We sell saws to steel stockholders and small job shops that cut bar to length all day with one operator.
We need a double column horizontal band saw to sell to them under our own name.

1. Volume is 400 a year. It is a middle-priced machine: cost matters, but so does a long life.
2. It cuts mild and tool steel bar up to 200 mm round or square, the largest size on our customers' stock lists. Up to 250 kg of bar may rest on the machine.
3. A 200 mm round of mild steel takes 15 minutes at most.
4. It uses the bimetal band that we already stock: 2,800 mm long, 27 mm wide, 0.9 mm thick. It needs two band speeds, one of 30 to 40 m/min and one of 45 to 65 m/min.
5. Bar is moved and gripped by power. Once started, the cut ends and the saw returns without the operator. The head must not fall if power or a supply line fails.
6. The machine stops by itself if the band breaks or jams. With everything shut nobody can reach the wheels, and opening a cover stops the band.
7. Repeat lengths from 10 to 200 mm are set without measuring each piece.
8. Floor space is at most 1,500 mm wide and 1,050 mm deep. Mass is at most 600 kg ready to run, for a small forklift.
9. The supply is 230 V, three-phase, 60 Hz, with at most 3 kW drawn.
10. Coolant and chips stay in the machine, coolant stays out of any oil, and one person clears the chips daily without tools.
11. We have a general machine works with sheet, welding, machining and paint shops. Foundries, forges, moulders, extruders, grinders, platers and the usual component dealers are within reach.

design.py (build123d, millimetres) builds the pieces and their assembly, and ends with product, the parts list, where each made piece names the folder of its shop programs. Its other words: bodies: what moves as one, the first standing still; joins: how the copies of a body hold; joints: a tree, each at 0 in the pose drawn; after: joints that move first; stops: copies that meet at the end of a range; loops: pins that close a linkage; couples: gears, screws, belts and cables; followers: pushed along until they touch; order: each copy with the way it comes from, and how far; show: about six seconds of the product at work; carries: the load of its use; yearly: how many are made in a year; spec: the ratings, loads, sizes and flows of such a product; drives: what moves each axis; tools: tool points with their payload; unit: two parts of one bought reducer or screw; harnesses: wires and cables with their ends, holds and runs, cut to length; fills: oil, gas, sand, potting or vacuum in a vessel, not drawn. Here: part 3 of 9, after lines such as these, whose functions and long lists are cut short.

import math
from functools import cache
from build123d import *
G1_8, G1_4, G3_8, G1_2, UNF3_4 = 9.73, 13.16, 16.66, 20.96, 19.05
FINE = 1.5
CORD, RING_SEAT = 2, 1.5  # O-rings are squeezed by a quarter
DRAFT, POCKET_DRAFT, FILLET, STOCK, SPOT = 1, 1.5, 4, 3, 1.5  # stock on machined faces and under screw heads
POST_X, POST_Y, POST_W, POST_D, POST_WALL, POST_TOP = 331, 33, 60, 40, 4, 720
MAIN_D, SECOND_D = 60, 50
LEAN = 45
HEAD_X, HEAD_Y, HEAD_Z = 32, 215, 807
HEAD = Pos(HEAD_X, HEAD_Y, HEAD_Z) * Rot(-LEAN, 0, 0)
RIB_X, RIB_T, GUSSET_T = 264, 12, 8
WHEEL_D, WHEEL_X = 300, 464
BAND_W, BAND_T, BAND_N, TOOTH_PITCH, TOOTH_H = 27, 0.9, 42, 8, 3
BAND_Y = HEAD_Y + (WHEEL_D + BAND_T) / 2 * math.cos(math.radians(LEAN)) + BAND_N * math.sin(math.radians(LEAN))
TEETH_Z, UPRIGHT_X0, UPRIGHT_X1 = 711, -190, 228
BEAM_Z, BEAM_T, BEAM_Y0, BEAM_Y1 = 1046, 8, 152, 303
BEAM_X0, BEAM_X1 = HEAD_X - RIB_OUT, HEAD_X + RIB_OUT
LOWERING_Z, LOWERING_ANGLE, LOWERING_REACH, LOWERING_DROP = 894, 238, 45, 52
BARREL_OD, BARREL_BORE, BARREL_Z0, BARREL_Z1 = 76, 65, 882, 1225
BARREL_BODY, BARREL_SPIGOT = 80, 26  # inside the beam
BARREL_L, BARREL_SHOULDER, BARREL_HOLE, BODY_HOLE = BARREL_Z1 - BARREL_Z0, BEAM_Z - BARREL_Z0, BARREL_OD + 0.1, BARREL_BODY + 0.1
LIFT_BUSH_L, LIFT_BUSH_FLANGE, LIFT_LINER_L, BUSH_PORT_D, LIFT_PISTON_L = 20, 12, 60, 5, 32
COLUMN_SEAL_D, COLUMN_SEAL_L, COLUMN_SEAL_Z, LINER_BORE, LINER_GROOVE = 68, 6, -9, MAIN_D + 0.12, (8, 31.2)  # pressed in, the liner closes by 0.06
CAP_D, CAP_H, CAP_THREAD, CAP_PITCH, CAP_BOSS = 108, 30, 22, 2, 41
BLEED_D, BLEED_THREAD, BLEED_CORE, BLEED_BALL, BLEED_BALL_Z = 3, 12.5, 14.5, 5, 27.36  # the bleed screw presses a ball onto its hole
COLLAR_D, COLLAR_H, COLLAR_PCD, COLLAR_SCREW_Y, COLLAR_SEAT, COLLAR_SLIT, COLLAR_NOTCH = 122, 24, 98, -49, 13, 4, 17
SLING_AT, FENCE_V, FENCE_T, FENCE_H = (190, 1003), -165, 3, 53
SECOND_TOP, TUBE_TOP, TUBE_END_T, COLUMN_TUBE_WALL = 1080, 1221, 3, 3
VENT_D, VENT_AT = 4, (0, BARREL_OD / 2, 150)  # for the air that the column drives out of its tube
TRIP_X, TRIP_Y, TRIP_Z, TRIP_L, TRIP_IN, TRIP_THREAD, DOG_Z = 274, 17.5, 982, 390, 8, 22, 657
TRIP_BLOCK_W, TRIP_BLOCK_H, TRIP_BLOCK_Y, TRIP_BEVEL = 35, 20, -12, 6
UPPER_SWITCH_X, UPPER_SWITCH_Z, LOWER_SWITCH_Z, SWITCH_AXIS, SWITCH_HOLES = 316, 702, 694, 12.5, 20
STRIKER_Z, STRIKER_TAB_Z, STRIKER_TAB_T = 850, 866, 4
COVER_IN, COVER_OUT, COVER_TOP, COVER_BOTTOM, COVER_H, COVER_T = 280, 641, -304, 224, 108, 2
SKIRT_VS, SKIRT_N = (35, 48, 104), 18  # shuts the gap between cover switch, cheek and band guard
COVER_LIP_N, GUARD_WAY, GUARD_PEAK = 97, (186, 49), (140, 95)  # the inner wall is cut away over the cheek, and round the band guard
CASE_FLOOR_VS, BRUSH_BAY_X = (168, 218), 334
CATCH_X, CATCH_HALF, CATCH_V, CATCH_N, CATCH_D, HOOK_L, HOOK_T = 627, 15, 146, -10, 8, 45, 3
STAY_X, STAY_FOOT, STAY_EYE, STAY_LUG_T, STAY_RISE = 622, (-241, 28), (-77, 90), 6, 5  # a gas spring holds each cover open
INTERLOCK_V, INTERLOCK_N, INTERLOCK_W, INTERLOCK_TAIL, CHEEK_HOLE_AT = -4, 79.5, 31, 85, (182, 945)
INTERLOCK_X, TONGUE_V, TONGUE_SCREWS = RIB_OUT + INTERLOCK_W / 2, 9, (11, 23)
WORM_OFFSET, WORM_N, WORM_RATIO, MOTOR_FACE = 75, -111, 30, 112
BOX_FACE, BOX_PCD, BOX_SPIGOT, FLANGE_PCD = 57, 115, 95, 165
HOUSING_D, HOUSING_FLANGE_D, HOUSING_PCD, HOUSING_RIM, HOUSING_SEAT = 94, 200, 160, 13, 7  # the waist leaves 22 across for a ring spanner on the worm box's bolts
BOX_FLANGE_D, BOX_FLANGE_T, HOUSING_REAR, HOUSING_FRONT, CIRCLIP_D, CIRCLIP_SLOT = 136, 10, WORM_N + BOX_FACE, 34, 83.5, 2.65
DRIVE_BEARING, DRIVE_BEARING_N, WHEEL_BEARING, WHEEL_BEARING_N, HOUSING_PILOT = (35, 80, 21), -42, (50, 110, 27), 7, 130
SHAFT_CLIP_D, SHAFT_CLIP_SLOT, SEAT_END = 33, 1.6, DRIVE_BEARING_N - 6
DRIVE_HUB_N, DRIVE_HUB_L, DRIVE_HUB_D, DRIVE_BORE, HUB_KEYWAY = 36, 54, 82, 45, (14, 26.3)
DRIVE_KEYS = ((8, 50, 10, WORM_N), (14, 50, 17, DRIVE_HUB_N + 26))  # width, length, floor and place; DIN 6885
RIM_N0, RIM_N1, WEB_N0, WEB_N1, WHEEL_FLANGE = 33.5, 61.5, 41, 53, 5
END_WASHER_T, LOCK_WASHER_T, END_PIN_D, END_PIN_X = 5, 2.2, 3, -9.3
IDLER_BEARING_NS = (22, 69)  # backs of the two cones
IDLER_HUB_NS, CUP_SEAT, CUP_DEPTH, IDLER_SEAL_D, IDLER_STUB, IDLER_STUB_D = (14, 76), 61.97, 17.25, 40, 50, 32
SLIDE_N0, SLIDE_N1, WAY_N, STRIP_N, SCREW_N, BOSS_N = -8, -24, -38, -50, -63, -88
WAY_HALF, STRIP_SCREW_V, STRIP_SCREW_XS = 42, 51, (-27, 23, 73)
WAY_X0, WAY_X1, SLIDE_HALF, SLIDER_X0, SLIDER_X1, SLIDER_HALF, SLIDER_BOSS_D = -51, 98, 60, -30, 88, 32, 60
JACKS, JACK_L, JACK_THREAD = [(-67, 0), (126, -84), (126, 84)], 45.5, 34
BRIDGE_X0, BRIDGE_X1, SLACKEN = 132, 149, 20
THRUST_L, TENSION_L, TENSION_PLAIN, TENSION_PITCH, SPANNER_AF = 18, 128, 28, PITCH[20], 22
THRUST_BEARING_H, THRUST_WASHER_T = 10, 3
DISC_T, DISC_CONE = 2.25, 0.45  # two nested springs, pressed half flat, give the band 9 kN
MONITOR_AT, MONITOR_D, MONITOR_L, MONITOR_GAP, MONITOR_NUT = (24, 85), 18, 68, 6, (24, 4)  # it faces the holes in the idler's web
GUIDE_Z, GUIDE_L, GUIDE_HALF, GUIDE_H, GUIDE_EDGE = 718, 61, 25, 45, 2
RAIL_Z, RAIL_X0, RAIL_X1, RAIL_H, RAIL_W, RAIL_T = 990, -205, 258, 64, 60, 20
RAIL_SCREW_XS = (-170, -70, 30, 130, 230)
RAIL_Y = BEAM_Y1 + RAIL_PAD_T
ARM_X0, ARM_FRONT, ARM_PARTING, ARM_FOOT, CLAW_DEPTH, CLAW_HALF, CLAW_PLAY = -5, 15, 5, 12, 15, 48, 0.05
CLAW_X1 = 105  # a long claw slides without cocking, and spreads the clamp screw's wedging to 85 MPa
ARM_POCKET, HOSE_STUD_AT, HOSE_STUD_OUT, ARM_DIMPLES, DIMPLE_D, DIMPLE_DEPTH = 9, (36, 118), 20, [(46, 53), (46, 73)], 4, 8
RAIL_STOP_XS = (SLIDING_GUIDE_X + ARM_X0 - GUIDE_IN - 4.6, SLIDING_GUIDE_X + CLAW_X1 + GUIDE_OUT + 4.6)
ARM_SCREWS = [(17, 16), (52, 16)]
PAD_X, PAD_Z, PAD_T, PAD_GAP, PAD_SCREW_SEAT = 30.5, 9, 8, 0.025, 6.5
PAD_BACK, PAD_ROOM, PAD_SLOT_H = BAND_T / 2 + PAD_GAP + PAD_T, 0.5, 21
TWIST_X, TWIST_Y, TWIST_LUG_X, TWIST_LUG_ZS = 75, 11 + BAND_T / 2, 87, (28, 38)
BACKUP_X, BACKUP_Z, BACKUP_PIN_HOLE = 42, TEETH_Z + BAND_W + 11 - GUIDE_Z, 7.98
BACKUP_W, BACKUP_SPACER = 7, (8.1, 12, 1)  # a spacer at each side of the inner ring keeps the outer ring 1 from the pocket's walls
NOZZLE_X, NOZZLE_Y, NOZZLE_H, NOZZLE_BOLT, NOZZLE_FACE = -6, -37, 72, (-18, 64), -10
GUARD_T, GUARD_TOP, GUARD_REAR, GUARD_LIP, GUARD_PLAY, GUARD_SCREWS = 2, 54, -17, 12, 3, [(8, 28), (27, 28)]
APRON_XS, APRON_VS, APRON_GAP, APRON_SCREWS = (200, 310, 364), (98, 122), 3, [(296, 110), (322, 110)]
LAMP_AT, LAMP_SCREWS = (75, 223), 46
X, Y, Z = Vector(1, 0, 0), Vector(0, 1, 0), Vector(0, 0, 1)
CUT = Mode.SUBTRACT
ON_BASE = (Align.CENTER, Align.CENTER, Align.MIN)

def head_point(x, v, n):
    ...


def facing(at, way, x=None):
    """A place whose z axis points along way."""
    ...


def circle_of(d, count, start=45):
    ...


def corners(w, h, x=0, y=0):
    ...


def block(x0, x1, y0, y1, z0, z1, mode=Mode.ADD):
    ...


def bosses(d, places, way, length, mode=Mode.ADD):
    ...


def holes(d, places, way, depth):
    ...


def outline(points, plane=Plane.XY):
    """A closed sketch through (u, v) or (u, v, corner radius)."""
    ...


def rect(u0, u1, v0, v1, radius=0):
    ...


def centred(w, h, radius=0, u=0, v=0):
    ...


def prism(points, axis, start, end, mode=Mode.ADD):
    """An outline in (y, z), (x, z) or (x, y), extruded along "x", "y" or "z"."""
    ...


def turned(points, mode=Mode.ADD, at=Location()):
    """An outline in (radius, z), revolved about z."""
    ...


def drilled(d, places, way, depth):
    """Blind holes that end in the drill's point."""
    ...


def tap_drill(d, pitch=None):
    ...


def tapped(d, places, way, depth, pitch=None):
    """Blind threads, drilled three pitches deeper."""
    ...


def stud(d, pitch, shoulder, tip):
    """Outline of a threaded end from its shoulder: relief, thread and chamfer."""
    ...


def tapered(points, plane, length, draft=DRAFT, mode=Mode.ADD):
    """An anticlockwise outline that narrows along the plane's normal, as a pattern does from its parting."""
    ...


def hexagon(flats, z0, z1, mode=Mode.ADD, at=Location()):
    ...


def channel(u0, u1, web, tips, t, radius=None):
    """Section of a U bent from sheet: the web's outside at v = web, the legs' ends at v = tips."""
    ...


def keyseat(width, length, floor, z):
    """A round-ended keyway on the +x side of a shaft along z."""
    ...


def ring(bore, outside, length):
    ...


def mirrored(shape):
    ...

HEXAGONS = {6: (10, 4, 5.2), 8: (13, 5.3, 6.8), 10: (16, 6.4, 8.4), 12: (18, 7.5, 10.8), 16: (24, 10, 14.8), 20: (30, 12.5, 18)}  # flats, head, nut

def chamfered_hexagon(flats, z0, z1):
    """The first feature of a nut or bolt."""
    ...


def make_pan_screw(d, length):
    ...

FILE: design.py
def make_column_tube():
    with BuildPart() as part:
        add(ring(BARREL_OD - 2 * COLUMN_TUBE_WALL, BARREL_OD, TUBE_TOP - TUBE_END_T - BEAM_Z))
        holes(VENT_D, [VENT_AT], -Y, 2 * COLUMN_TUBE_WALL)
    return part.part


def make_tube_lid():
    return ring(0, BARREL_OD, TUBE_END_T)


def make_trip_block():  # origin: on the rod's axis at its underside; its slanted end lies on the back plate
    toe, rear, top = HEAD_Y + HEAD_Z - TRIP_Z - TRIP_Y, TRIP_BLOCK_Y, TRIP_BLOCK_H
    with BuildPart() as part:
        prism([(rear, 0), (toe, 0), (toe - top, top), (rear + TRIP_BEVEL, top), (rear, top - TRIP_BEVEL)], "x", -TRIP_BLOCK_W / 2, TRIP_BLOCK_W / 2)
        holes(16, [(0, 0, 0)], Z, TRIP_IN + 3)
        drilled(tap_drill(16), [(0, 0, 0)], Z, TRIP_IN + 6.2)
    return part.part


def make_trip_rod():  # its thread runs out without a neck, which a knock would bend
    with BuildPart() as part:
        turned([(0, -TRIP_L), (7, -TRIP_L), (8, 1 - TRIP_L), (8, TRIP_IN - 1.5), (6.5, TRIP_IN), (0, TRIP_IN)])
    return part.part


DOG_HALF = 10
DOG_DOWN, DOG_UP = DOG_Z - DOG_HALF - TRIP_Z + TRIP_L, round(TRIP_Z - HEXAGONS[16][2] - DOG_HALF - DOG_Z, 1)


def make_trip_dog():  # sets how high the head returns; loosened, it slides off the rod's plain end
    with BuildPart() as part:
        turned([(8.05, -DOG_HALF), (10.5, -DOG_HALF), (15, -2), (15, 2), (10.5, DOG_HALF), (8.05, DOG_HALF)])
        holes(6, [(0, 0, 0)], -X, 16)
    return part.part


def make_striker_tab():  # origin: on the striker's axis
    with BuildPart() as part:
        prism([(BEAM_X1 - POST_X, -13), (15, -13, 6), (15, 12), (BEAM_X1 - POST_X, 12)], "z", 0, STRIKER_TAB_T)
        holes(6, [(0, 0, 0)], Z, STRIKER_TAB_T)
    return part.part


def make_lift_barrel():  # its shoulder lifts the head by the collar; cap and bush press O-rings into its ends; the port on +x feeds the ring under the piston
    r, body, bore, top = BARREL_OD / 2, BARREL_BODY / 2, BARREL_BORE / 2, BARREL_L
    with BuildPart() as part:
        turned([(bore + 2.5, 0), (r - 0.5, 0), (r, 0.5), (r, BARREL_SPIGOT), (body, BARREL_SPIGOT + 2), (body, BARREL_SHOULDER), (r, BARREL_SHOULDER),
                (r, top - CAP_THREAD), *stud(BARREL_OD, CAP_PITCH, top - CAP_THREAD, top), (bore + 2.5, top),
                (bore + 2.5, top - RING_SEAT), (bore + 0.8, top - RING_SEAT), (bore, top - RING_SEAT - 3), (bore, RING_SEAT + 1.5), (bore + 0.5, RING_SEAT), (bore + 2.5, RING_SEAT)])
        holes(G1_8, [(0, 0, LOWERING_Z - BARREL_Z0)], X, r)
    return part.part


def make_lift_bush():  # the barrel stands on its flange, which holds the column's seal, and the liner on its top; oil passes along its wide bore
    bore, land, r, above = MAIN_D / 2 + 0.8, MAIN_D / 2 + 0.2, BARREL_BORE / 2 + 0.02, COLUMN_SEAL_Z + COLUMN_SEAL_L
    with BuildPart() as part:
        turned([(land + 0.5, -LIFT_BUSH_FLANGE), (BARREL_OD / 2, -LIFT_BUSH_FLANGE), (BARREL_OD / 2, 0), (r, 0), (r, LIFT_BUSH_L - 1.5), (r - 0.2, LIFT_BUSH_L), (bore, LIFT_BUSH_L),
                (bore, above), (COLUMN_SEAL_D / 2, above), (COLUMN_SEAL_D / 2, COLUMN_SEAL_Z), (land, COLUMN_SEAL_Z), (land, 1 - LIFT_BUSH_FLANGE)])
        holes(BUSH_PORT_D, [(0, 0, LOWERING_Z - BARREL_Z0)], X, BARREL_OD)
    return part.part


def make_lift_liner():  # it runs in oil, which its groove passes on to the piston
    (wide, reach), r = LINER_GROOVE, BARREL_BORE / 2 + 0.03
    with BuildPart() as part:
        turned([(LINER_BORE / 2, 0), (r, 0), (r, LIFT_LINER_L - 1.5), (r - 0.2, LIFT_LINER_L), (LINER_BORE / 2, LIFT_LINER_L)])
        block(0, reach, -wide / 2, wide / 2, 0, LIFT_LINER_L, CUT)
    return part.part


SPANNER_HOLES, SPANNER_D, SPANNER_DEPTH = circle_of(CAP_D, 4, -22), 11, 8


def make_lift_cap():
    r, thread, relief = CAP_D / 2, BARREL_OD / 2, CAP_THREAD - 2 * CAP_PITCH
    with BuildPart() as part:
        turned([(thread, 0), (r - 1, 0), (r, 1), (r, CAP_H - 1), (r - 1, CAP_H), (25, CAP_H), (21.4, CAP_BOSS - 1), (20, CAP_BOSS), (BLEED_D / 2, CAP_BOSS), (BLEED_D / 2, CAP_THREAD),
                (thread + 0.25, CAP_THREAD), (thread + 0.25, relief), (thread, relief)])
        holes(8, [(0, 0, CAP_BOSS)], -Z, BLEED_THREAD)
        drilled(tap_drill(8), [(0, 0, CAP_BOSS)], -Z, BLEED_CORE)
        for x, y in SPANNER_HOLES:  # for a hook spanner
            drilled(SPANNER_D, [(x, y, CAP_H / 2)], (-x, -y, 0), SPANNER_DEPTH)
    return part.part


def make_bleed_ball():
    with BuildPart() as part:
        Sphere(BLEED_BALL / 2)
    return part.part


def make_barrel_collar():
    y, z, notch = COLLAR_SCREW_Y, COLLAR_H / 2, COLLAR_NOTCH / 2
    with BuildPart() as part:
        turned([(BARREL_OD / 2, 0), (COLLAR_D / 2, 0), (COLLAR_D / 2, COLLAR_H - 1), (COLLAR_D / 2 - 1, COLLAR_H), (BARREL_OD / 2, COLLAR_H)])
        block(-COLLAR_SLIT / 2, COLLAR_SLIT / 2, -COLLAR_D, 0, 0, COLLAR_H, CUT)
        holes(9, [(u, v, 0) for u, v in circle_of(COLLAR_PCD, 3, 90)], Z, COLLAR_H)
        prism(rect(-COLLAR_D, y + notch, z - notch, z + notch, notch - 0.2), "x", -COLLAR_D, -COLLAR_SEAT, CUT)
        holes(9, [(0, y, z)], -X, COLLAR_SEAT)
        holes(8, [(0, y, z)], X, COLLAR_D / 2)
    return part.part


NECK_START, SHADE = Vector(0, 0, 45), Pos(-7, 177, 239) * Rot(14, 0, 0)


def make_lamp_foot():
    with BuildPart() as part:
        prism(rect(-31, 31, -31, 31, 3), "z", 0, 16)
        loft([outline(rect(-half, half, -half, half), Plane.XY.offset(z)) for half, z in ((29, 16), (23, 35), (19, 38))], ruled=True)
        holes(14, [(x, y, 16) for x, y in corners(LAMP_SCREWS + 2, LAMP_SCREWS + 2)], Z, 30)
        holes(5.5, [(x, y, 0) for x, y in corners(LAMP_SCREWS, LAMP_SCREWS)], Z, 16)
        bosses(25, [NECK_START], -Z, 7)
    return part.part


def make_lamp_neck():  # corrugated flexible tube
    path = Edge.make_spline([NECK_START, Vector(-9, 2, 170), Vector(-20, 20, 280), Vector(-19, 92, 329), SHADE.position], [Z, -Plane(SHADE).z_dir])
    folds = 200
    with BuildPart() as part:
        across = [(path @ (k / folds), path % (k / folds)) for k in range(folds + 1)]
        add(Solid.make_loft([Wire.make_circle(9.8 - k % 2, Plane(at, x_dir=X - way * way.X, z_dir=way)) for k, (at, way) in enumerate(across)], ruled=True))
    return part.part


def make_lamp_shade():
    with BuildPart() as part:
        turned([(0, -32), (32, -32, 3), (38.5, -76), (37.5, -76.5), (38.5, -77), (38.5, -92), (35, -92), (35, -86), (33, -86), (24, -52, 20), (5, -44), (5, -70, 4.9), (0, -70)])
        loft([outline(circle_of(d, 8, 22.5), Plane.XY.offset(z)) for d, z in ((58, -32), (50, -3), (44, 0))], ruled=True)
    return part.part


@cache
def wheel_cover():  # folded from one sheet, open towards the back plate
    t, bend, lip = COVER_T, 2 * COVER_T, COVER_LIP_N
    (v, n), (by_switch, by_cheek, by_guard) = GUARD_PEAK, SKIRT_VS
    skirt = [(GUARD_WAY[0], 0), (*GUARD_WAY, t), (v, n, t), (by_guard, n + by_guard - v, t), (by_guard, SKIRT_N, 5), (by_cheek, SKIRT_N, 5), (by_switch, lip, t)]
    with BuildPart() as part:
        prism(channel(COVER_TOP, COVER_BOTTOM, COVER_H, 1, t), "x", COVER_IN + bend, COVER_OUT - bend)
        prism(channel(COVER_IN, COVER_OUT, COVER_H, 1, t), "y", COVER_TOP + bend, COVER_BOTTOM - bend)
        for v in (COVER_TOP, COVER_BOTTOM - t):  # the end walls close the corners
            block(COVER_IN, COVER_OUT, v, v + t, 1, COVER_H - bend - 1)
        block(COVER_OUT - t, COVER_OUT, COVER_TOP + t + 0.2, COVER_BOTTOM - t - 0.2, 1, COVER_H - bend - 1)
        block(COVER_OUT - t, COVER_OUT, CATCH_V + CATCH_N, CATCH_V - CATCH_N, 0, 1)  # this foot stands on the catch lug
        prism([(COVER_TOP + t, 0), *skirt, (-145, lip, t), (-145, 62, 5), (COVER_TOP + t, 62)], "x", COVER_IN, COVER_IN + t, CUT)
        holes(4.5, [(INTERLOCK_X, TONGUE_V + v, COVER_H) for v in TONGUE_SCREWS], -Z, t)
        holes(6.2, [(COVER_OUT, CATCH_V, CATCH_N + HOOK_L)], -X, t)
        holes(14, [(COVER_OUT, *STAY_EYE)], -X, t)  # the gas spring's screw goes in here
    return part.part


def make_idler_cover():
    with BuildPart() as part:
        add(wheel_cover())
        holes(6.6, [(*at, COVER_H) for at in APRON_SCREWS], -Z, COVER_T)
    return part.part


def make_drive_cover():
    (v, n), low = GUARD_WAY, sum(GUARD_WAY) - COVER_BOTTOM
    with BuildPart() as part:
        add(wheel_cover().mirror(Plane.YZ))
        prism([(v - 5, 0), (COVER_BOTTOM, 0), (COVER_BOTTOM, low), (v - 5, n + 5)], "x", -COVER_IN - COVER_T, -COVER_IN, CUT)  # for the brush and its chips
        block(-BRUSH_BAY_X, -COVER_IN, COVER_BOTTOM - COVER_T, COVER_BOTTOM, 0, low + 2 * COVER_T, CUT)
    return part.part

def make_cover_web():  # in the drive cover: it laps behind the room in which the cover's edge swings past the case floor's upturned end
    x, wall, face = -BRUSH_BAY_X - 2 * FENCE_T, COVER_BOTTOM - COVER_T, COVER_H - COVER_T
    with BuildPart() as part:
        prism([(wall - 24, face - 60), (wall, face - 60), (wall, face - 3), (wall - 3, face), (wall - 24, face)], "x", x - COVER_T, x)
    return part.part


@cache
def make_cover_hook():  # origin: its pivot; it swings over the catch pin
    with BuildPart() as part:
        prism(rect(-9, 11, -HOOK_L - 11, 9, 6), "x", -HOOK_T / 2, HOOK_T / 2)
        prism([(-10, -HOOK_L - 4.1), (4.1, -HOOK_L - 4.1, 4), (4.1, 4.1 - HOOK_L, 4), (-1, 4.1 - HOOK_L), (-10, 5.6 - HOOK_L)], "x", -HOOK_T / 2, HOOK_T / 2, CUT)
        holes(6.2, [(-HOOK_T / 2, 0, 0)], X, HOOK_T)
    return part.part


STAY_L, STAY_LENGTHS = math.dist(STAY_FOOT, STAY_EYE), (165, 245)  # it is right out when the cover stands open


def stay_end(section):
    """An eye over the origin, and the tube or rod that leaves it along x."""
    with BuildPart() as part:
        turned([(4.05, 0.1), (8, 0.1), (8, 2 * STAY_RISE - 0.1), (4.05, 2 * STAY_RISE - 0.1)])
        turned([(0, 6), (4.5, 6), (4.5, 20), *section], at=facing((0, 0, STAY_RISE), X))
    return part.part


@cache
def make_stay_tube():
    return stay_end([(9, 20, 3.6), (9, 142, 1.8), (4.05, 142), (4.05, 26), (0, 26)])


@cache
def make_stay_rod():
    return stay_end([(4, 20), (4, 137), (0, 137)])


@cache
def make_cover_switch():  # origin: between its screws, which lie along x; head towards +y, the tongue enters from +z
    half = INTERLOCK_W / 2
    with BuildPart() as part:
        prism(rect(-63, 4.5, -half, half, 2), "x", -half, half)
        prism(rect(5.5, 33, -half, half, 2), "x", -half, half)
        block(1 - half, half - 1, 4, 6, 1 - half, half - 1)
        hexagon(22, 0, 6, at=facing((0, -63, 0), -Y))
        bosses(19, [(0, -INTERLOCK_TAIL, 0)], Y, 17)
        block(-8.5, 8.5, 13.5, 26, -8, half, CUT)
        holes(4.3, [(-half, 0, s * SWITCH_HOLES / 2) for s in (-1, 1)], X, INTERLOCK_W)
    return part.part


@cache
def make_switch_tongue():  # origin: its root under the cover; it leans along its arc about the hinges
    with BuildPart() as part:
        prism([(-1, 0), (29, 0), (29, -3), (2.8, -3, 2), (10, -30), (7, -30)], "x", -7.5, 7.5)
        holes(4, [(0, y, 0) for y in TONGUE_SCREWS], -Z, 3)
    return part.part


@cache
def make_cheek_bush():
    with BuildPart() as part:
        turned([(6, -1.5), (11, -1.5), (11, 0), (9, 0), (9, RIB_T), (10.5, RIB_T), (9, RIB_T + 1.5), (6, RIB_T + 1.5)])
    return part.part


# ================================================================ band drive: origin on the wheel's axis at the back plate's rear face
def wheel_casting(hub_d, hub_n0, hub_n1):
    """Rim, web and hub, parted at the web's rear face."""
    r, hub, rim = WHEEL_D / 2 + WHEEL_FLANGE + STOCK, hub_d / 2, WHEEL_D / 2 - 16
    rear, front = RIM_N0 - STOCK, RIM_N1 + STOCK
    with BuildPart() as part:
        turned([(0, hub_n0 - STOCK), (hub, hub_n0 - STOCK), (hub + 1, WEB_N0, FILLET), (rim - 0.5, WEB_N0, FILLET), (rim, rear), (r, rear), (r + 0.5, WEB_N0), (r, front), (rim, front),
                (rim - 0.5, WEB_N1, FILLET), (hub + 1, WEB_N1, FILLET), (hub, hub_n1 + STOCK), (0, hub_n1 + STOCK)])
        with Locations((0, 0, WEB_N0)), PolarLocations(88, 6):
            Cone(28, 29, WEB_N1 - WEB_N0, align=ON_BASE, mode=CUT)
    return part.part


def wheel_outline(hub_n0, hub_n1):
    """What the lathe leaves. The teeth overhang the rim's rear edge; the band's back runs at the flange."""
    r, back, web = WHEEL_D / 2, BAND_N + BAND_W / 2, WHEEL_D / 3
    return [(0, hub_n0), (web, hub_n0), (web, RIM_N0), (r - 0.5, RIM_N0), (r, RIM_N0 + 0.5), (r, back), (r + WHEEL_FLANGE, back), (r + WHEEL_FLANGE, RIM_N1 - 1),
            (r + WHEEL_FLANGE - 1, RIM_N1), (web, RIM_N1), (web, hub_n1), (0, hub_n1)]


def drive_wheel_casting():
    return wheel_casting(DRIVE_HUB_D, DRIVE_HUB_N, DRIVE_HUB_N + DRIVE_HUB_L)


def make_drive_wheel():
    wide, reach = HUB_KEYWAY
    with BuildPart() as part:
        add(drive_wheel_casting())
        turned(wheel_outline(DRIVE_HUB_N, DRIVE_HUB_N + DRIVE_HUB_L), Mode.INTERSECT)
        holes(DRIVE_BORE, [(0, 0, DRIVE_HUB_N)], Z, DRIVE_HUB_L)
        block(0, reach, -wide / 2, wide / 2, DRIVE_HUB_N, DRIVE_HUB_N + DRIVE_HUB_L, CUT)  # keyway to DIN 6885
    return part.part


def idler_wheel_casting():
    return wheel_casting(84, *IDLER_HUB_NS)


def idler_bore():
    """Seats of two 30206 cups, the seal and the cap."""
    (n0, n1), r = IDLER_HUB_NS, CUP_SEAT / 2
    rear, front = IDLER_BEARING_NS[0] + CUP_DEPTH, IDLER_BEARING_NS[1] - CUP_DEPTH
    return [(r + 0.4, n0), (r, n0 + 1), (r, rear), (27, rear), (27, front), (r, front), (r, n1 - 1), (r + 0.4, n1)]


def make_idler_wheel():
    with BuildPart() as part:
        add(idler_wheel_casting())
        turned(wheel_outline(*IDLER_HUB_NS), Mode.INTERSECT)
        turned([(0, IDLER_HUB_NS[0]), *idler_bore(), (0, IDLER_HUB_NS[1])], CUT)
    return part.part


HUB_CAP_H = 12


def make_hub_cap():  # M8 x 1 for the grease nipple
    r = CUP_SEAT / 2 + 0.025
    with BuildPart() as part:
        turned([(27, -6), (r - 0.4, -6), (r, -5), (r, 0), (35, 0), (35, HUB_CAP_H - 2), (33, HUB_CAP_H), (4, HUB_CAP_H), (4, 6), (27, 6)])
    return part.part


def housing_casting():  # parted at the rim of its large flange; a ring core forms the waist, the pockets and the ribs
    r, waist, small = HOUSING_FLANGE_D / 2, HOUSING_D / 2 - 1, BOX_FLANGE_D / 2 + STOCK
    rear, neck, floor = HOUSING_REAR - STOCK, HOUSING_REAR + BOX_FLANGE_T + SPOT, -HOUSING_SEAT - SPOT
    with BuildPart() as part:
        with BuildSketch() as ribs:
            Circle(waist - 0.1)
            for turn in (0, 90):
                Rectangle(2 * r, 9.5, rotation=turn)
            fillet(ribs.vertices().sort_by_distance((0, 0, 0))[:8], FILLET)
        extrude(amount=neck)
        block(-2 * r, 2 * r, -2 * r, 2 * r, floor + 0.1, 0)
        fillet(part.faces().filter_by(Plane.XY).sort_by(Axis.Z)[1].inner_wires()[0].edges(), FILLET - 1)
        turned([(0, 0), (r - 9, 0), (r - 9, 1.5 - HOUSING_RIM), (waist - 5, -34), (0, -34)], Mode.INTERSECT)
        turned([(0, rear), (small, rear), (small + 0.5, neck), (waist, neck, 3), (waist, floor, FILLET), (r - 12, floor, 3), (r - 11, -HOUSING_RIM), (r + STOCK + 0.5, -HOUSING_RIM),
                (r + STOCK, STOCK), (HOUSING_PILOT / 2 + STOCK + 1, STOCK, FILLET), (HOUSING_PILOT / 2 + STOCK, HOUSING_FRONT + STOCK), (0, HOUSING_FRONT + STOCK)])
    return part.part


def make_bearing_housing():  # a shoulder and a circlip hold the rear bearing; the wheel's bearing floats
    r, spigot, bore, waist = HOUSING_FLANGE_D / 2, HOUSING_PILOT / 2 - 0.02, DRIVE_BEARING[1] / 2 - 0.005, HOUSING_D / 2 - 0.5
    rear, neck, clip, lip = HOUSING_REAR, HOUSING_REAR + BOX_FLANGE_T, DRIVE_BEARING_N, DRIVE_BEARING_N + DRIVE_BEARING[2]
    seat, floor = WHEEL_BEARING[1] / 2 + 0.01, WHEEL_BEARING_N - 1
    with BuildPart() as part:
        add(housing_casting())
        turned([(BOX_SPIGOT / 2, rear), (BOX_FLANGE_D / 2, rear), (BOX_FLANGE_D / 2, neck), (waist, neck), (waist, neck + 5), (r, neck + 5), (r, 0), (spigot, 0), (spigot, HOUSING_FRONT - 1),
                (spigot - 1, HOUSING_FRONT), (seat + 1, HOUSING_FRONT), (seat, HOUSING_FRONT - 1), (seat, floor), (35, floor), (35, lip),
                (bore, lip), (bore, clip), (CIRCLIP_D / 2, clip), (CIRCLIP_D / 2, clip - CIRCLIP_SLOT),
                (bore, clip - CIRCLIP_SLOT), (bore, rear + 5), (bore + 0.5, rear + 4.5), (BOX_SPIGOT / 2, rear + 4.5)], Mode.INTERSECT)
        holes(9, [(x, y, 0) for x, y in circle_of(HOUSING_PCD, 4)], -Z, HOUSING_SEAT)
        holes(15, [(x, y, -HOUSING_SEAT) for x, y in circle_of(HOUSING_PCD, 4)], -Z, HOUSING_RIM)
        holes(9, [(x, y, rear) for x, y in circle_of(BOX_PCD, 4)], Z, BOX_FLANGE_T)
    return part.part


DRIVE_SHAFT_NS, END_PIN_DEPTH = (WORM_N - 61, DRIVE_HUB_N + DRIVE_HUB_L - 1), 10
DRIVE_SEATS = (27.98, DRIVE_BEARING[0] + 0.01, WHEEL_BEARING[0] + 0.01, DRIVE_BORE + 0.02)


def make_drive_shaft():  # k6 under the bearings, m6 in the wheel; its g6 tail floats endwise in the gearbox's hollow shaft
    (start, end), clip, shoulder, collar = DRIVE_SHAFT_NS, DRIVE_BEARING_N, DRIVE_BEARING_N + DRIVE_BEARING[2], WHEEL_BEARING_N
    (tail, rear, front, nose), groove, step = (d / 2 for d in DRIVE_SEATS), SHAFT_CLIP_D / 2, collar + WHEEL_BEARING[2] - 0.5
    with BuildPart() as part:
        turned([(0, start), (tail - 1, start), (tail, start + 1), (tail, SEAT_END - 1), (tail + 1, SEAT_END), (rear - 1, SEAT_END), (rear, SEAT_END + 1),
                (rear, clip - SHAFT_CLIP_SLOT), (groove, clip - SHAFT_CLIP_SLOT), (groove, clip), (rear, clip), (rear, shoulder), (22.5, shoulder), (22.5, collar - 13),
                (29.5, collar - 6), (29.5, collar), (front, collar), (front, step - 1), (front - 1, step), (nose, step), (nose, end - 1), (nose - 1, end), (0, end)])
        for key in DRIVE_KEYS:
            keyseat(*key)
        for n, inward in ((start, Z), (end, -Z)):
            tapped(10, [(0, 0, n)], inward, 20)
            drilled(END_PIN_D - 0.02, [(END_PIN_X, 0, n)], inward, END_PIN_DEPTH)
    return part.part


SPACER_L = DRIVE_HUB_N - WHEEL_BEARING_N - WHEEL_BEARING[2]


def make_bearing_spacer():  # between the wheel's hub and its bearing
    return ring(DRIVE_BORE + 0.3, 62, SPACER_L)


def shaft_washer(d):
    """A pin in the shaft keeps it from turning its bolt loose."""
    with BuildPart() as part:
        turned([(5.25, 0), (d / 2, 0), (d / 2, END_WASHER_T - 1.5), (d / 2 - 3, END_WASHER_T), (5.25, END_WASHER_T)])
        drilled(END_PIN_D + 0.2, [(END_PIN_X, 0, 0)], Z, END_PIN_D)
    return part.part


def make_end_washer():
    return shaft_washer(42)


def make_wheel_washer():
    return shaft_washer(60)


BOX_SCREWS, BOX_SEAL_D, BOX_SEAL_Z = [(x, y, -47) for x, y in circle_of(146, 8, 22.5)], 72, 52


def make_worm_box():  # size 075; origin: middle of the output shaft, which is z; the motor stands towards -y
    worm, wall, cover, pad = (-WORM_OFFSET, -MOTOR_FACE, 0), 38, BOX_FACE - 3, 86
    with BuildPart() as part:
        prism(rect(-119, pad, -pad, pad, 5), "z", 34, BOX_FACE)
        prism(rect(-113, 78, -77, 77, 6), "z", wall, BOX_FACE, CUT)
        block(-70, 40, -pad, pad, cover, BOX_FACE, CUT)  # the rim stands back between its corner pads
        block(-119, pad, -50, 50, cover, BOX_FACE, CUT)
        bosses(21, [(x, y, wall) for x, y, _ in BOX_SCREWS], Z, 9)  # the cover's ears
        with Locations((0, -pad, 45), (0, pad, 45)):  # foot pads with their holes and pockets
            with Locations((-3.5, 0)):
                Box(83, 4, 22, mode=CUT)
            with Locations((-90, 0), (60, 0)):
                Cylinder(5.75, 19, rotation=(90, 0, 0), mode=CUT)
                with GridLocations(27, 0, 2, 1):
                    Box(7, 8, 14, mode=CUT)
        bosses(158, [(0, 0, wall)], Z, cover - wall)
        with Locations((0, 0, cover)), PolarLocations(BOX_PCD / 2, 8):
            Box(23, 14, BOX_FACE - cover, align=ON_BASE)
        bosses(BOX_SPIGOT - 0.04, [(0, 0, cover)], Z, 60 - cover)
        holes(BOX_SEAL_D, [(0, 0, BOX_SEAL_Z)], Z, 60)
        holes(8, [(x, y, BOX_FACE) for x, y in circle_of(BOX_PCD, 8, 0)], -Z, 14)
        prism(rect(-119, 80, -76, 76, 14), "z", 0, wall)
        mirror(about=Plane.XY)
        with BuildSketch(*[Plane.XY.offset(z) for z in range(-27, 28, 9)]):  # cooling ribs
            with Locations((12.5, 0)):
                RectangleRounded(145, 168, 16)
        extrude(amount=1.5, both=True)
        holes(15, BOX_SCREWS, -Z, 10)
        holes(6, BOX_SCREWS, Z, 20)
        turned([(0, 0), (100, 0), (100, 11), (52, 13), (42, 30), (0, 30)], at=facing(worm, Y))  # IEC 90 B5 input
        holes(10, [(x - WORM_OFFSET, -MOTOR_FACE, z) for x, z in circle_of(FLANGE_PCD, 4)], Y, 13)
        turned([(0, 0), (65, 0), (65, 4), (17.1, 4), (17.1, 30), (18.1, 30), (18.1, 172), (0, 172)], CUT, at=facing(worm, Y))
        turned([(0, -60), (22.6, -60), (22.6, -15.1), (58, -15.1), (58, 15.1), (22.6, 15.1), (22.6, 60), (0, 60)], CUT)
    return part.part


def make_worm_wheel():
    with BuildPart() as part:
        Cylinder(22.5, 120)
        Cylinder(56.5, 30)
        Cylinder(14, 120, mode=CUT)
        block(0, 17.3, -4, 4, -60, 60, CUT)
    return part.part


def make_worm():  # origin: the motor flange's face
    with BuildPart() as part:
        turned([(0, 5), (17, 5), (17, 30.05), (18, 30.05), (18, 171.95), (0, 171.95)])
        holes(24, [(0, 0, 5)], Z, 47)
        block(0, 15.3, -4, 4, 5, 52, CUT)
    return part.part


def finned_frame(core_d, fin_d, z0, z1, count):
    with BuildSketch(Plane.XY.offset(z0)) as section:
        Circle(core_d / 2)
        with PolarLocations((core_d + fin_d) / 4 - 1, count):
            Rectangle((fin_d - core_d) / 2 + 2, 2.5)
    extrude(section.sketch, z1 - z0)


def make_saw_motor():  # IEC 90L B5: flange on z = 0, shaft towards +z, terminal box towards +y
    with BuildPart() as part:
        turned([(0, 3.5), (64.98, 3.5), (64.98, 0), (100, 0), (100, -13), (96, -13), (95, -8), (68, -8), (68, -46), (0, -46)])
        with PolarLocations(81, 24, 0):
            with Locations((0, 0, -10)):
                Box(30, 3, 5)
        finned_frame(136, 164, -203, -46, 40)
        turned([(0, -203), (79.5, -203), (79.5, -222), (60, -236), (0, -236)])
        for s in (-1, 1):  # lugs for bolt-on feet
            for z in (-196, -146):
                block(s * 40, s * 68, 30, 78, z, z + 32)
                block(s * 49, s * 59, 66, 78, z, z + 22, CUT)
        prism(rect(-44, 44, -134, -50, 8), "y", 55, 112)
        prism(rect(-47, 47, -137, -47, 8), "y", 112, 122)
        prism([(-30, -131), (30, -131), (41, -120), (41, -64), (30, -53), (-30, -53), (-41, -64), (-41, -120)], "y", 122, 129)
        add([facing((x, 122, z), Y) * make_pan_screw(4, 8) for x, z in corners(82, 78, 0, -92)])
        bosses(22, [(x, y, 0) for x, y in circle_of(FLANGE_PCD, 4)], -Z, 13)
        holes(12, [(x, y, 0) for x, y in circle_of(FLANGE_PCD, 4)], -Z, 13)
        holes(25.1, [(0, 0, 3.5)], -Z, 240)
    return part.part


def make_motor_cowl():
    grille = [(i * 10, j * 10, -295) for i in range(-5, 6) for j in range(-5, 6) if i * i + j * j < 30 and (abs(i), abs(j)) != (1, 1)]
    with BuildPart() as part:
        turned([(79.5, -206), (82.5, -206), (82.5, -240), (81, -243), (81, -272, 8), (61, -295, 5), (0, -295), (0, -294), (60.5, -294), (79.5, -271)])
        with Locations(*grille):
            Box(6, 6, 6, mode=CUT)
        add(facing((0, 82.3, -213), Y) * make_pan_screw(4, 2))
    return part.part


def make_saw_motor_shaft():  # with its key and fan
    with BuildPart() as part:
        turned([(0, 50), (12, 50), (12, 0), (12.5, 0), (12.5, -236.1), (20, -236.1), (20, -280), (0, -280)])
        block(0, 15, -4, 4, 7, 47)
        with Locations((0, 0, -260)):
            with PolarLocations(40, 7):
                Box(46, 2, 32)
    return part.part


def make_conduit_gland():
    with BuildPart() as part:
        chamfered_hexagon(27, 0, 9)
        turned([(0, 9), (15, 9), (15, 28), (13, 31), (13, 36), (0, 36)])
        with Locations((0, 0, 22)), PolarLocations(15, 6):  # windows of the claws that hold the conduit
            Box(4, 9, 6, mode=CUT)
        holes(22.5, [(0, 0, 3)], Z, 33)
    return part.part


def band_section(x, y, z, lean):
    """The band's section across x; lean turns its back from upright towards +y."""
    return Wire.make_polygon([(Pos(x, y, z) * Rot(-lean, 0, 0) * Pos(0, s * BAND_T / 2, w * BAND_W / 2)).position for s, w in ((-1, -1), (1, -1), (1, 1), (-1, 1))])


TWISTS = [(UPRIGHT_X0, HEAD_X - WHEEL_X), (UPRIGHT_X1, HEAD_X + WHEEL_X)]


def cutting_strand(x):
    """The middle of the band's section at x, and its lean."""
    upright_z, wheel_z = TEETH_Z + BAND_W / 2, head_point(0, (WHEEL_D + BAND_T) / 2, BAND_N).Z
    share = max(0, *((x - a) / (b - a) for a, b in TWISTS))
    return x, BAND_Y, upright_z + share * (wheel_z - upright_z), share * LEAN


def tooth_tip(x):
    *middle, lean = cutting_strand(x)
    return (Pos(*middle) * Rot(-lean, 0, 0) * Pos(0, 0, -BAND_W / 2)).position


def make_band():
    r = (WHEEL_D + BAND_T) / 2
    straight = range(4 - WHEEL_X, WHEEL_X, TOOTH_PITCH)
    round_wheel = round(math.pi * r / TOOTH_PITCH)
    teeth = [Pos(x, y, z) * Rot(-lean, 0, 0) for x, y, z, lean in (cutting_strand(HEAD_X + u) for u in straight)]
    teeth += [HEAD * Pos(u, -r, BAND_N) * Rot(0, 0, 180) for u in straight]
    teeth += [HEAD * Pos(s * WHEEL_X, 0, BAND_N) * Rot(0, 0, -s * 180 * (k + 0.5) / round_wheel) * Pos(0, r, 0) for s in (-1, 1) for k in range(round_wheel)]
    with BuildPart(mode=Mode.PRIVATE) as gullet:  # the steep flank leads towards the drive wheel
        prism([(-3.8, -BAND_W / 2 - 0.1), (3.6, -BAND_W / 2 - 0.1), (3, TOOTH_H - BAND_W / 2)], "y", -1.5, 1.5)
    with BuildPart() as part:
        with BuildSketch(Plane(HEAD).offset(BAND_N - BAND_W / 2)):
            SlotCenterToCenter(2 * WHEEL_X, WHEEL_D + 2 * BAND_T)
            SlotCenterToCenter(2 * WHEEL_X, WHEEL_D, mode=CUT)
            with Locations((0, r)):
                Rectangle(2 * WHEEL_X, 10, mode=CUT)
        extrude(amount=BAND_W)
        block(UPRIGHT_X0, UPRIGHT_X1, BAND_Y - BAND_T / 2, BAND_Y + BAND_T / 2, TEETH_Z, TEETH_Z + BAND_W)
        for a, b in TWISTS:
            add(Solid.make_loft([band_section(*cutting_strand(a + (b - a) * k / 6)) for k in range(7)]))
        add([place * gullet.part for place in teeth], mode=CUT)
    return part.part


# ================================================================ tension slide: origin on the idler's axis at the back plate's rear face
SHAFT_SLOT = rect(-SLACKEN - IDLER_SEAL_D / 2, 30, -21, 21, IDLER_SEAL_D / 2)  # the shaft stops at this slot's end


def underside(n):
    """The parting of a casting that rises towards the machine's rear."""
    return Plane((0, 0, n + STOCK), x_dir=X, z_dir=-Z)


def slide_base_casting():
    parting, top, outer, peak = underside(SLIDE_N0), SLIDE_N1 + 1, BRIDGE_X1 + STOCK + 1.5, -96
    half = [(-85, 26, FILLET), (-58, SLIDE_HALF), (WAY_X1 + 2, SLIDE_HALF, FILLET), (108, 102, FILLET), (140, 102, FILLET), (outer, SLIDE_HALF + 2)]
    with BuildPart() as part:
        tapered(rect(BRIDGE_X0 - 1, outer + 20, -SLIDE_HALF, SLIDE_HALF), parting, parting.origin.Z - peak)
        prism([(-70, 0), (70, 0), (SLIDE_HALF - 1, top), (30, peak, FILLET), (-30, peak, FILLET), (1 - SLIDE_HALF, top)], "x", 0, 2 * outer, Mode.INTERSECT)
        tapered(rect(WAY_X0, WAY_X1, -SLIDE_HALF, SLIDE_HALF, 2), parting, SLIDE_N0 - WAY_N + 2 * STOCK)
        prism([(s * (WAY_HALF - STOCK - lean), *n) for s in (-1, 1) for lean, *n in [(0, WAY_N - STOCK), (0.5, SLIDE_N1 - STOCK, FILLET - 1)][::-s]], "x", WAY_X0, WAY_X1, CUT)
        block(-2 * outer, 2 * outer, -outer, outer, top, parting.origin.Z)
        fillet([edge for wire in part.faces().filter_by(Plane.XY).sort_by(Axis.Z)[-2].inner_wires() for edge in wire.edges()], FILLET - 1)
        tapered([(x, -v, *r) for x, v, *r in half] + half[::-1], parting, parting.origin.Z - peak, mode=Mode.INTERSECT)
        tapered(rect(-SLACKEN - 16, 26, -17, 17, 15), Plane.XY.offset(SLIDE_N1 - STOCK), SLIDE_N0 - SLIDE_N1 + 2 * STOCK, POCKET_DRAFT, CUT)
    return part.part


def make_slide_base():
    with BuildPart() as part:
        add(slide_base_casting())
        block(-BRIDGE_X1, BRIDGE_X1, -BRIDGE_X1, BRIDGE_X1, SLIDE_N0, -BRIDGE_X1, Mode.INTERSECT)
        block(WAY_X0 - 10, WAY_X1 + 10, -WAY_HALF, WAY_HALF, SLIDE_N1, STRIP_N, CUT)
        block(WAY_X0, WAY_X1, -SLIDE_HALF, SLIDE_HALF, WAY_N, STRIP_N, CUT)
        tapped(8, [(x, s * STRIP_SCREW_V, WAY_N) for x in STRIP_SCREW_XS for s in (-1, 1)], Z, 16)
        holes(20.5, [(BRIDGE_X1, 0, SCREW_N)], -X, 20)
        prism(SHAFT_SLOT, "z", SLIDE_N1, SLIDE_N0, CUT)
        holes(20, [(x, v, SLIDE_N0) for x, v in JACKS], -Z, SLIDE_N0 - SLIDE_N1)  # M20 x 1.5
    return part.part


@cache
def make_keeper_strip():  # origin: under its middle screw; its lip lies towards -y
    with BuildPart() as part:
        block(-75, 75, -16, 9, STRIP_N - WAY_N, 0)
        holes(9, [(x - STRIP_SCREW_XS[1], 0, 0) for x in STRIP_SCREW_XS], -Z, WAY_N - STRIP_N)
    return part.part


def slider_casting():
    parting, end, deck, r = underside(SLIDE_N1), SLIDER_X1 + STOCK + 1, -46, SLIDER_BOSS_D / 2
    sole, lip, neck = WAY_HALF + STOCK, WAY_N - STOCK, SLIDER_HALF + STOCK
    with BuildPart() as part:
        turned([(0, SLIDE_N1), (r + 1.2, SLIDE_N1), (r, BOSS_N - STOCK), (0, BOSS_N - STOCK)], at=Rot(0, 0, 180))
        prism([(-20, SLIDE_N1), (20, SLIDE_N1), (17, -82, 6), (-17, -82, 6)], "x", 0, end + 20)
        fillet(part.edges().sort_by_distance((r, 0, -82))[0], FILLET + 1)
        block(-2 * end, 2 * end, -end, end, deck, parting.origin.Z)
        fillet(part.faces().filter_by(Plane.XY).sort_by(Axis.Z)[-2].inner_wires()[0].edges(), FILLET - 1)
        tapered(rect(SLIDER_X0 - STOCK, end, -sole, sole, FILLET), parting, SLIDE_N1 - BOSS_N + 2 * STOCK, mode=Mode.INTERSECT)
        for s in (-1, 1):
            prism([(s * neck, deck), (s * (neck + 1), lip, FILLET - 1), (s * end, lip), (s * end, deck)], "x", -end, end, CUT)
    return part.part


SLIDER_SOLE, SLIDER_LIP_N, NUT_L = WAY_HALF - 0.05, WAY_N + 0.08, 56


def make_tension_slider():
    with BuildPart() as part:
        add(slider_casting())
        prism([(s * v, n) for s in (-1, 1) for v, n in [(SLIDER_SOLE, SLIDE_N1), (SLIDER_SOLE, SLIDER_LIP_N), (SLIDER_HALF, SLIDER_LIP_N), (SLIDER_HALF, BOSS_N)][::-s]],
              "x", 2 * SLIDER_X0, SLIDER_X1, Mode.INTERSECT)
        holes(IDLER_STUB_D, [(0, 0, SLIDE_N1)], -Z, IDLER_STUB + 2)
        holes(11, [(0, 0, BOSS_N)], Z, 12)
        tapped(20, [(SLIDER_X1, 0, SCREW_N)], -X, NUT_L)
    return part.part


def make_idler_shaft():  # the cones stand still and slide on it, so that the nut can set them
    (n0, n1), start, stub, seat = IDLER_BEARING_NS, SLIDE_N1 - IDLER_STUB, IDLER_STUB_D / 2 - 0.01, 15
    with BuildPart() as part:
        turned([(0, start), (stub - 1, start), (stub, start + 1), (stub, SLIDE_N1), (IDLER_SEAL_D / 2, SLIDE_N1), (IDLER_SEAL_D / 2, n0 - 2), (IDLER_SEAL_D / 2 - 1, n0), (seat, n0), (seat, n1 - 3),
                *stud(2 * seat, FINE, n1 - 3, n1 + 11), (0, n1 + 11)])
        tapped(10, [(0, 0, start)], Z, 20)
    return part.part


def make_bearing_nut():  # KM6
    with BuildPart() as part:
        turned([(15, 0), (22.5, 0), (22.5, 5), (19, 7), (15, 7)])
        with PolarLocations(22.5, 4):
            Box(4, 5, 20, mode=CUT)
    return part.part


SCREW_FLANGE, SCREW_HEAD = 2, 28


def tension_screw_blank():  # origin: under its head
    r = SCREW_HEAD / 2
    with BuildPart() as part:
        turned([(0, SCREW_HEAD), (10.5, SCREW_HEAD), (r, SCREW_HEAD - 2), (r, 0), (10, 0), (10, -TENSION_PLAIN), *stud(20, TENSION_PITCH, -TENSION_PLAIN, -TENSION_L), (0, -TENSION_L)])
    return part.part


def make_tension_screw():
    with BuildPart() as part:
        hexagon(SPANNER_AF, SCREW_FLANGE, SCREW_HEAD)
        bosses(2 * SCREW_HEAD, [(0, 0, SCREW_FLANGE)], -Z, SCREW_FLANGE + TENSION_L)
        add(tension_screw_blank(), mode=Mode.INTERSECT)
    return part.part


def make_thrust_collar():  # disc springs below, thrust bearing above; the gap under its skirt shows the tension
    springs, bearing, top = 2 * DISC_T + DISC_CONE, THRUST_L - THRUST_BEARING_H, THRUST_L - 0.3
    with BuildPart() as part:
        turned([(20.3, 0.3), (23, 0.3), (23, top - 1), (22, top), (18, top), (18, bearing), (10.1, bearing), (10.1, springs), (20.3, springs)])
    return part.part


@cache
def make_jack_screw():  # hollow: it bears on the back plate, and a bolt through it locks it
    with BuildPart() as part:
        hexagon(SPANNER_AF, 0, JACK_L)
        turned([(6.25, JACK_L), (10.5, JACK_L), (14, JACK_L - 2), (14, JACK_THREAD), *stud(20, FINE, JACK_THREAD, 0), (6.25, 0)], Mode.INTERSECT)
    return part.part


MONITOR_FACE = WEB_N0 - MONITOR_GAP


def make_band_monitor():  # M18 x 1; of the idler's 228 or 348 holes a minute it needs 150, from 3 s after the start
    r, tail = MONITOR_D / 2, MONITOR_FACE - MONITOR_L
    with BuildPart() as part:
        turned([(0, tail), (r - 2, tail), (r, tail + 2), (r, MONITOR_FACE - 10), (r - 1, MONITOR_FACE - 10), (r - 1, MONITOR_FACE, 1), (0, MONITOR_FACE)])
    return part.part


@cache
def make_monitor_nut():
    flats, high = MONITOR_NUT
    with BuildPart() as part:
        chamfered_hexagon(flats, 0, high)
        holes(MONITOR_D, [(0, 0, 0)], Z, high)
    return part.part


# ================================================================ guides: origin in the band's plane, at the head's lower inner edge
RAIL_FACE = RAIL_Y + RAIL_T - BAND_Y
RAIL_RISE = RAIL_Z - GUIDE_Z
CLAMP_X, CLAMP_Z = (ARM_X0 + CLAW_X1) / 2, RAIL_RISE + 18


def dovetail(face, z, play=0.0):
    """60 degree section of the guide rail."""
    wide, narrow = RAIL_H / 2 + 2 * play, RAIL_H / 2 + 2 * play - RAIL_T * math.tan(math.radians(30))
    return [(face + play, z - wide), (face + play, z + wide), (face + play - RAIL_T, z + narrow), (face + play - RAIL_T, z - narrow)]


def make_guide_rail():  # origin: middle line of its face
    with BuildPart() as part:
        prism(dovetail(0, 0), "x", RAIL_X0, RAIL_X1)
        block(RAIL_X0, RAIL_X1, -RAIL_T, 0, -RAIL_W / 2, RAIL_W / 2, Mode.INTERSECT)
        holes(9, [(x, 0, 0) for x in RAIL_SCREW_XS], -Y, RAIL_T)
        holes(14, [(x, 0, 0) for x in RAIL_SCREW_XS], -Y, 8.5)
        holes(6, [(x, 0, 0) for x in RAIL_STOP_XS], -Y, RAIL_T)
    return part.part


@cache
def arm_casting():  # parted at the arm's front face
    top, claw, sole, instep = RAIL_RISE + CLAW_HALF, RAIL_RISE - CLAW_HALF, GUIDE_H - STOCK, GUIDE_H + ARM_FOOT + SPOT
    peak, pad = RAIL_FACE - CLAW_DEPTH, ARM_FRONT + STOCK
    with BuildPart() as part:
        tapered([(7, sole), (GUIDE_L, sole), (GUIDE_L, claw - 50, 20), (CLAW_X1, claw - 10, 10), (CLAW_X1, top, FILLET), (ARM_X0, top, FILLET), (ARM_X0, 135, 20), (7, 100, 20)],
                Plane.XZ.offset(-ARM_PARTING), ARM_PARTING - peak)
        mirror(about=Plane.XZ.offset(-ARM_PARTING))
        prism([(-GUIDE_HALF, 0), (GUIDE_HALF, 0), (GUIDE_HALF, instep), (ARM_PARTING, instep + 0.5, FILLET - 1), (ARM_PARTING, claw, FILLET), (pad, claw + 0.5), (pad, top), (peak, top),
               (peak, claw), (-GUIDE_HALF, claw - 0.5, FILLET)], "x", ARM_X0, CLAW_X1, Mode.INTERSECT)
        tapered(rect(102, 158, 13, 52, 7), Plane.ZX.offset(-GUIDE_HALF), ARM_POCKET, 5, CUT)
        fillet(part.faces().filter_by(Plane.XZ).sort_by(Axis.Y)[2].edges(), FILLET - 1)
    return part.part


def guide_arm():
    add(arm_casting())
    block(ARM_X0, GUIDE_L, -RAIL_H, RAIL_H, 0, GUIDE_H, CUT)
    block(ARM_X0, CLAW_X1, ARM_FRONT, RAIL_H, RAIL_RISE - CLAW_HALF, RAIL_RISE + CLAW_HALF, CUT)
    block(ARM_X0, GUIDE_L, ARM_PARTING + STOCK, RAIL_H, GUIDE_H + ARM_FOOT, GUIDE_H + 2 * ARM_FOOT, CUT)
    prism(dovetail(RAIL_FACE, RAIL_RISE, CLAW_PLAY), "x", ARM_X0, CLAW_X1, CUT)
    tapped(6, [(HOSE_STUD_AT[0], ARM_POCKET - GUIDE_HALF, HOSE_STUD_AT[1])], Y, 13)
    holes(10, [(CLAMP_X, ARM_FRONT, CLAMP_Z)], -Y, ARM_FRONT - RAIL_FACE)
    holes(9, [(x, y, GUIDE_H) for x, y in ARM_SCREWS], Z, ARM_FOOT)


def make_sliding_arm():
    with BuildPart() as part:
        guide_arm()
        holes(6.6, [(0, *NOZZLE_BOLT)], X, GUIDE_L)
        drilled(DIMPLE_D, [(x, -GUIDE_HALF, z) for x, z in ARM_DIMPLES], Y, DIMPLE_DEPTH)
    return part.part


def make_fixed_arm():
    with BuildPart() as part:
        guide_arm()
    return mirrored(part.part)


BACKUP_POCKET, SQUARING_SCREWS = centred(30, BACKUP_W + 2 * BACKUP_SPACER[2] + 0.1, 3.5, BACKUP_X), corners(38, 11, PAD_X, PAD_Z + 0.5)


@cache
def make_sliding_guide_head():
    low, high = TWIST_LUG_ZS
    with BuildPart() as part:
        prism([(0, 0, GUIDE_EDGE), (GUIDE_L, 0, GUIDE_EDGE), (GUIDE_L, low), (TWIST_LUG_X, low), (TWIST_LUG_X, high), (GUIDE_L, high), (GUIDE_L, GUIDE_H), (0, GUIDE_H, GUIDE_EDGE)],
              "y", -GUIDE_HALF, GUIDE_HALF)
        block(0, GUIDE_L, -PAD_BACK - PAD_ROOM, PAD_BACK + PAD_ROOM, 0, PAD_SLOT_H, CUT)
        prism(BACKUP_POCKET, "z", PAD_SLOT_H, GUIDE_H, CUT)
        holes(BACKUP_PIN_HOLE, [(BACKUP_X, -GUIDE_HALF, BACKUP_Z)], Y, 2 * GUIDE_HALF)
        holes(6.6, [(PAD_X, -GUIDE_HALF, PAD_Z)], Y, 2 * GUIDE_HALF)
        holes(12, [(PAD_X, -GUIDE_HALF, PAD_Z), (PAD_X, GUIDE_HALF - PAD_SCREW_SEAT, PAD_Z)], Y, PAD_SCREW_SEAT)
        holes(4, [(x, -GUIDE_HALF, z) for x, z in SQUARING_SCREWS], Y, 2 * GUIDE_HALF)  # each pad is pulled against four set screws, which set its gap and its lean
        holes(10, [(TWIST_X, s * TWIST_Y, low) for s in (-1, 1)], Z, high - low)
        tapped(8, [(x, y, GUIDE_H) for x, y in ARM_SCREWS], -Z, 10)
        tapped(5, [(x, GUIDE_HALF, z) for x, z in GUARD_SCREWS], -Y, 10)
    return part.part


def make_fixed_guide_head():
    return mirrored(make_sliding_guide_head())


@cache
def make_guide_pad():  # its carbide face is z = 0
    with BuildPart() as part:
        block(-23, 23, -9, 9, 0, PAD_T)
        holes(6, [(0, 0, PAD_T)], -Z, 6.5)
    return part.part


@cache
def make_follower_stud():
    with BuildPart() as part:
        turned([(0, 1), (8, 1), (8, 3.95), (5, 3.95), (5, 18.05), (8, 18.05), (8, 28), (5, 28), (5, 52), (0, 52)])
    return part.part
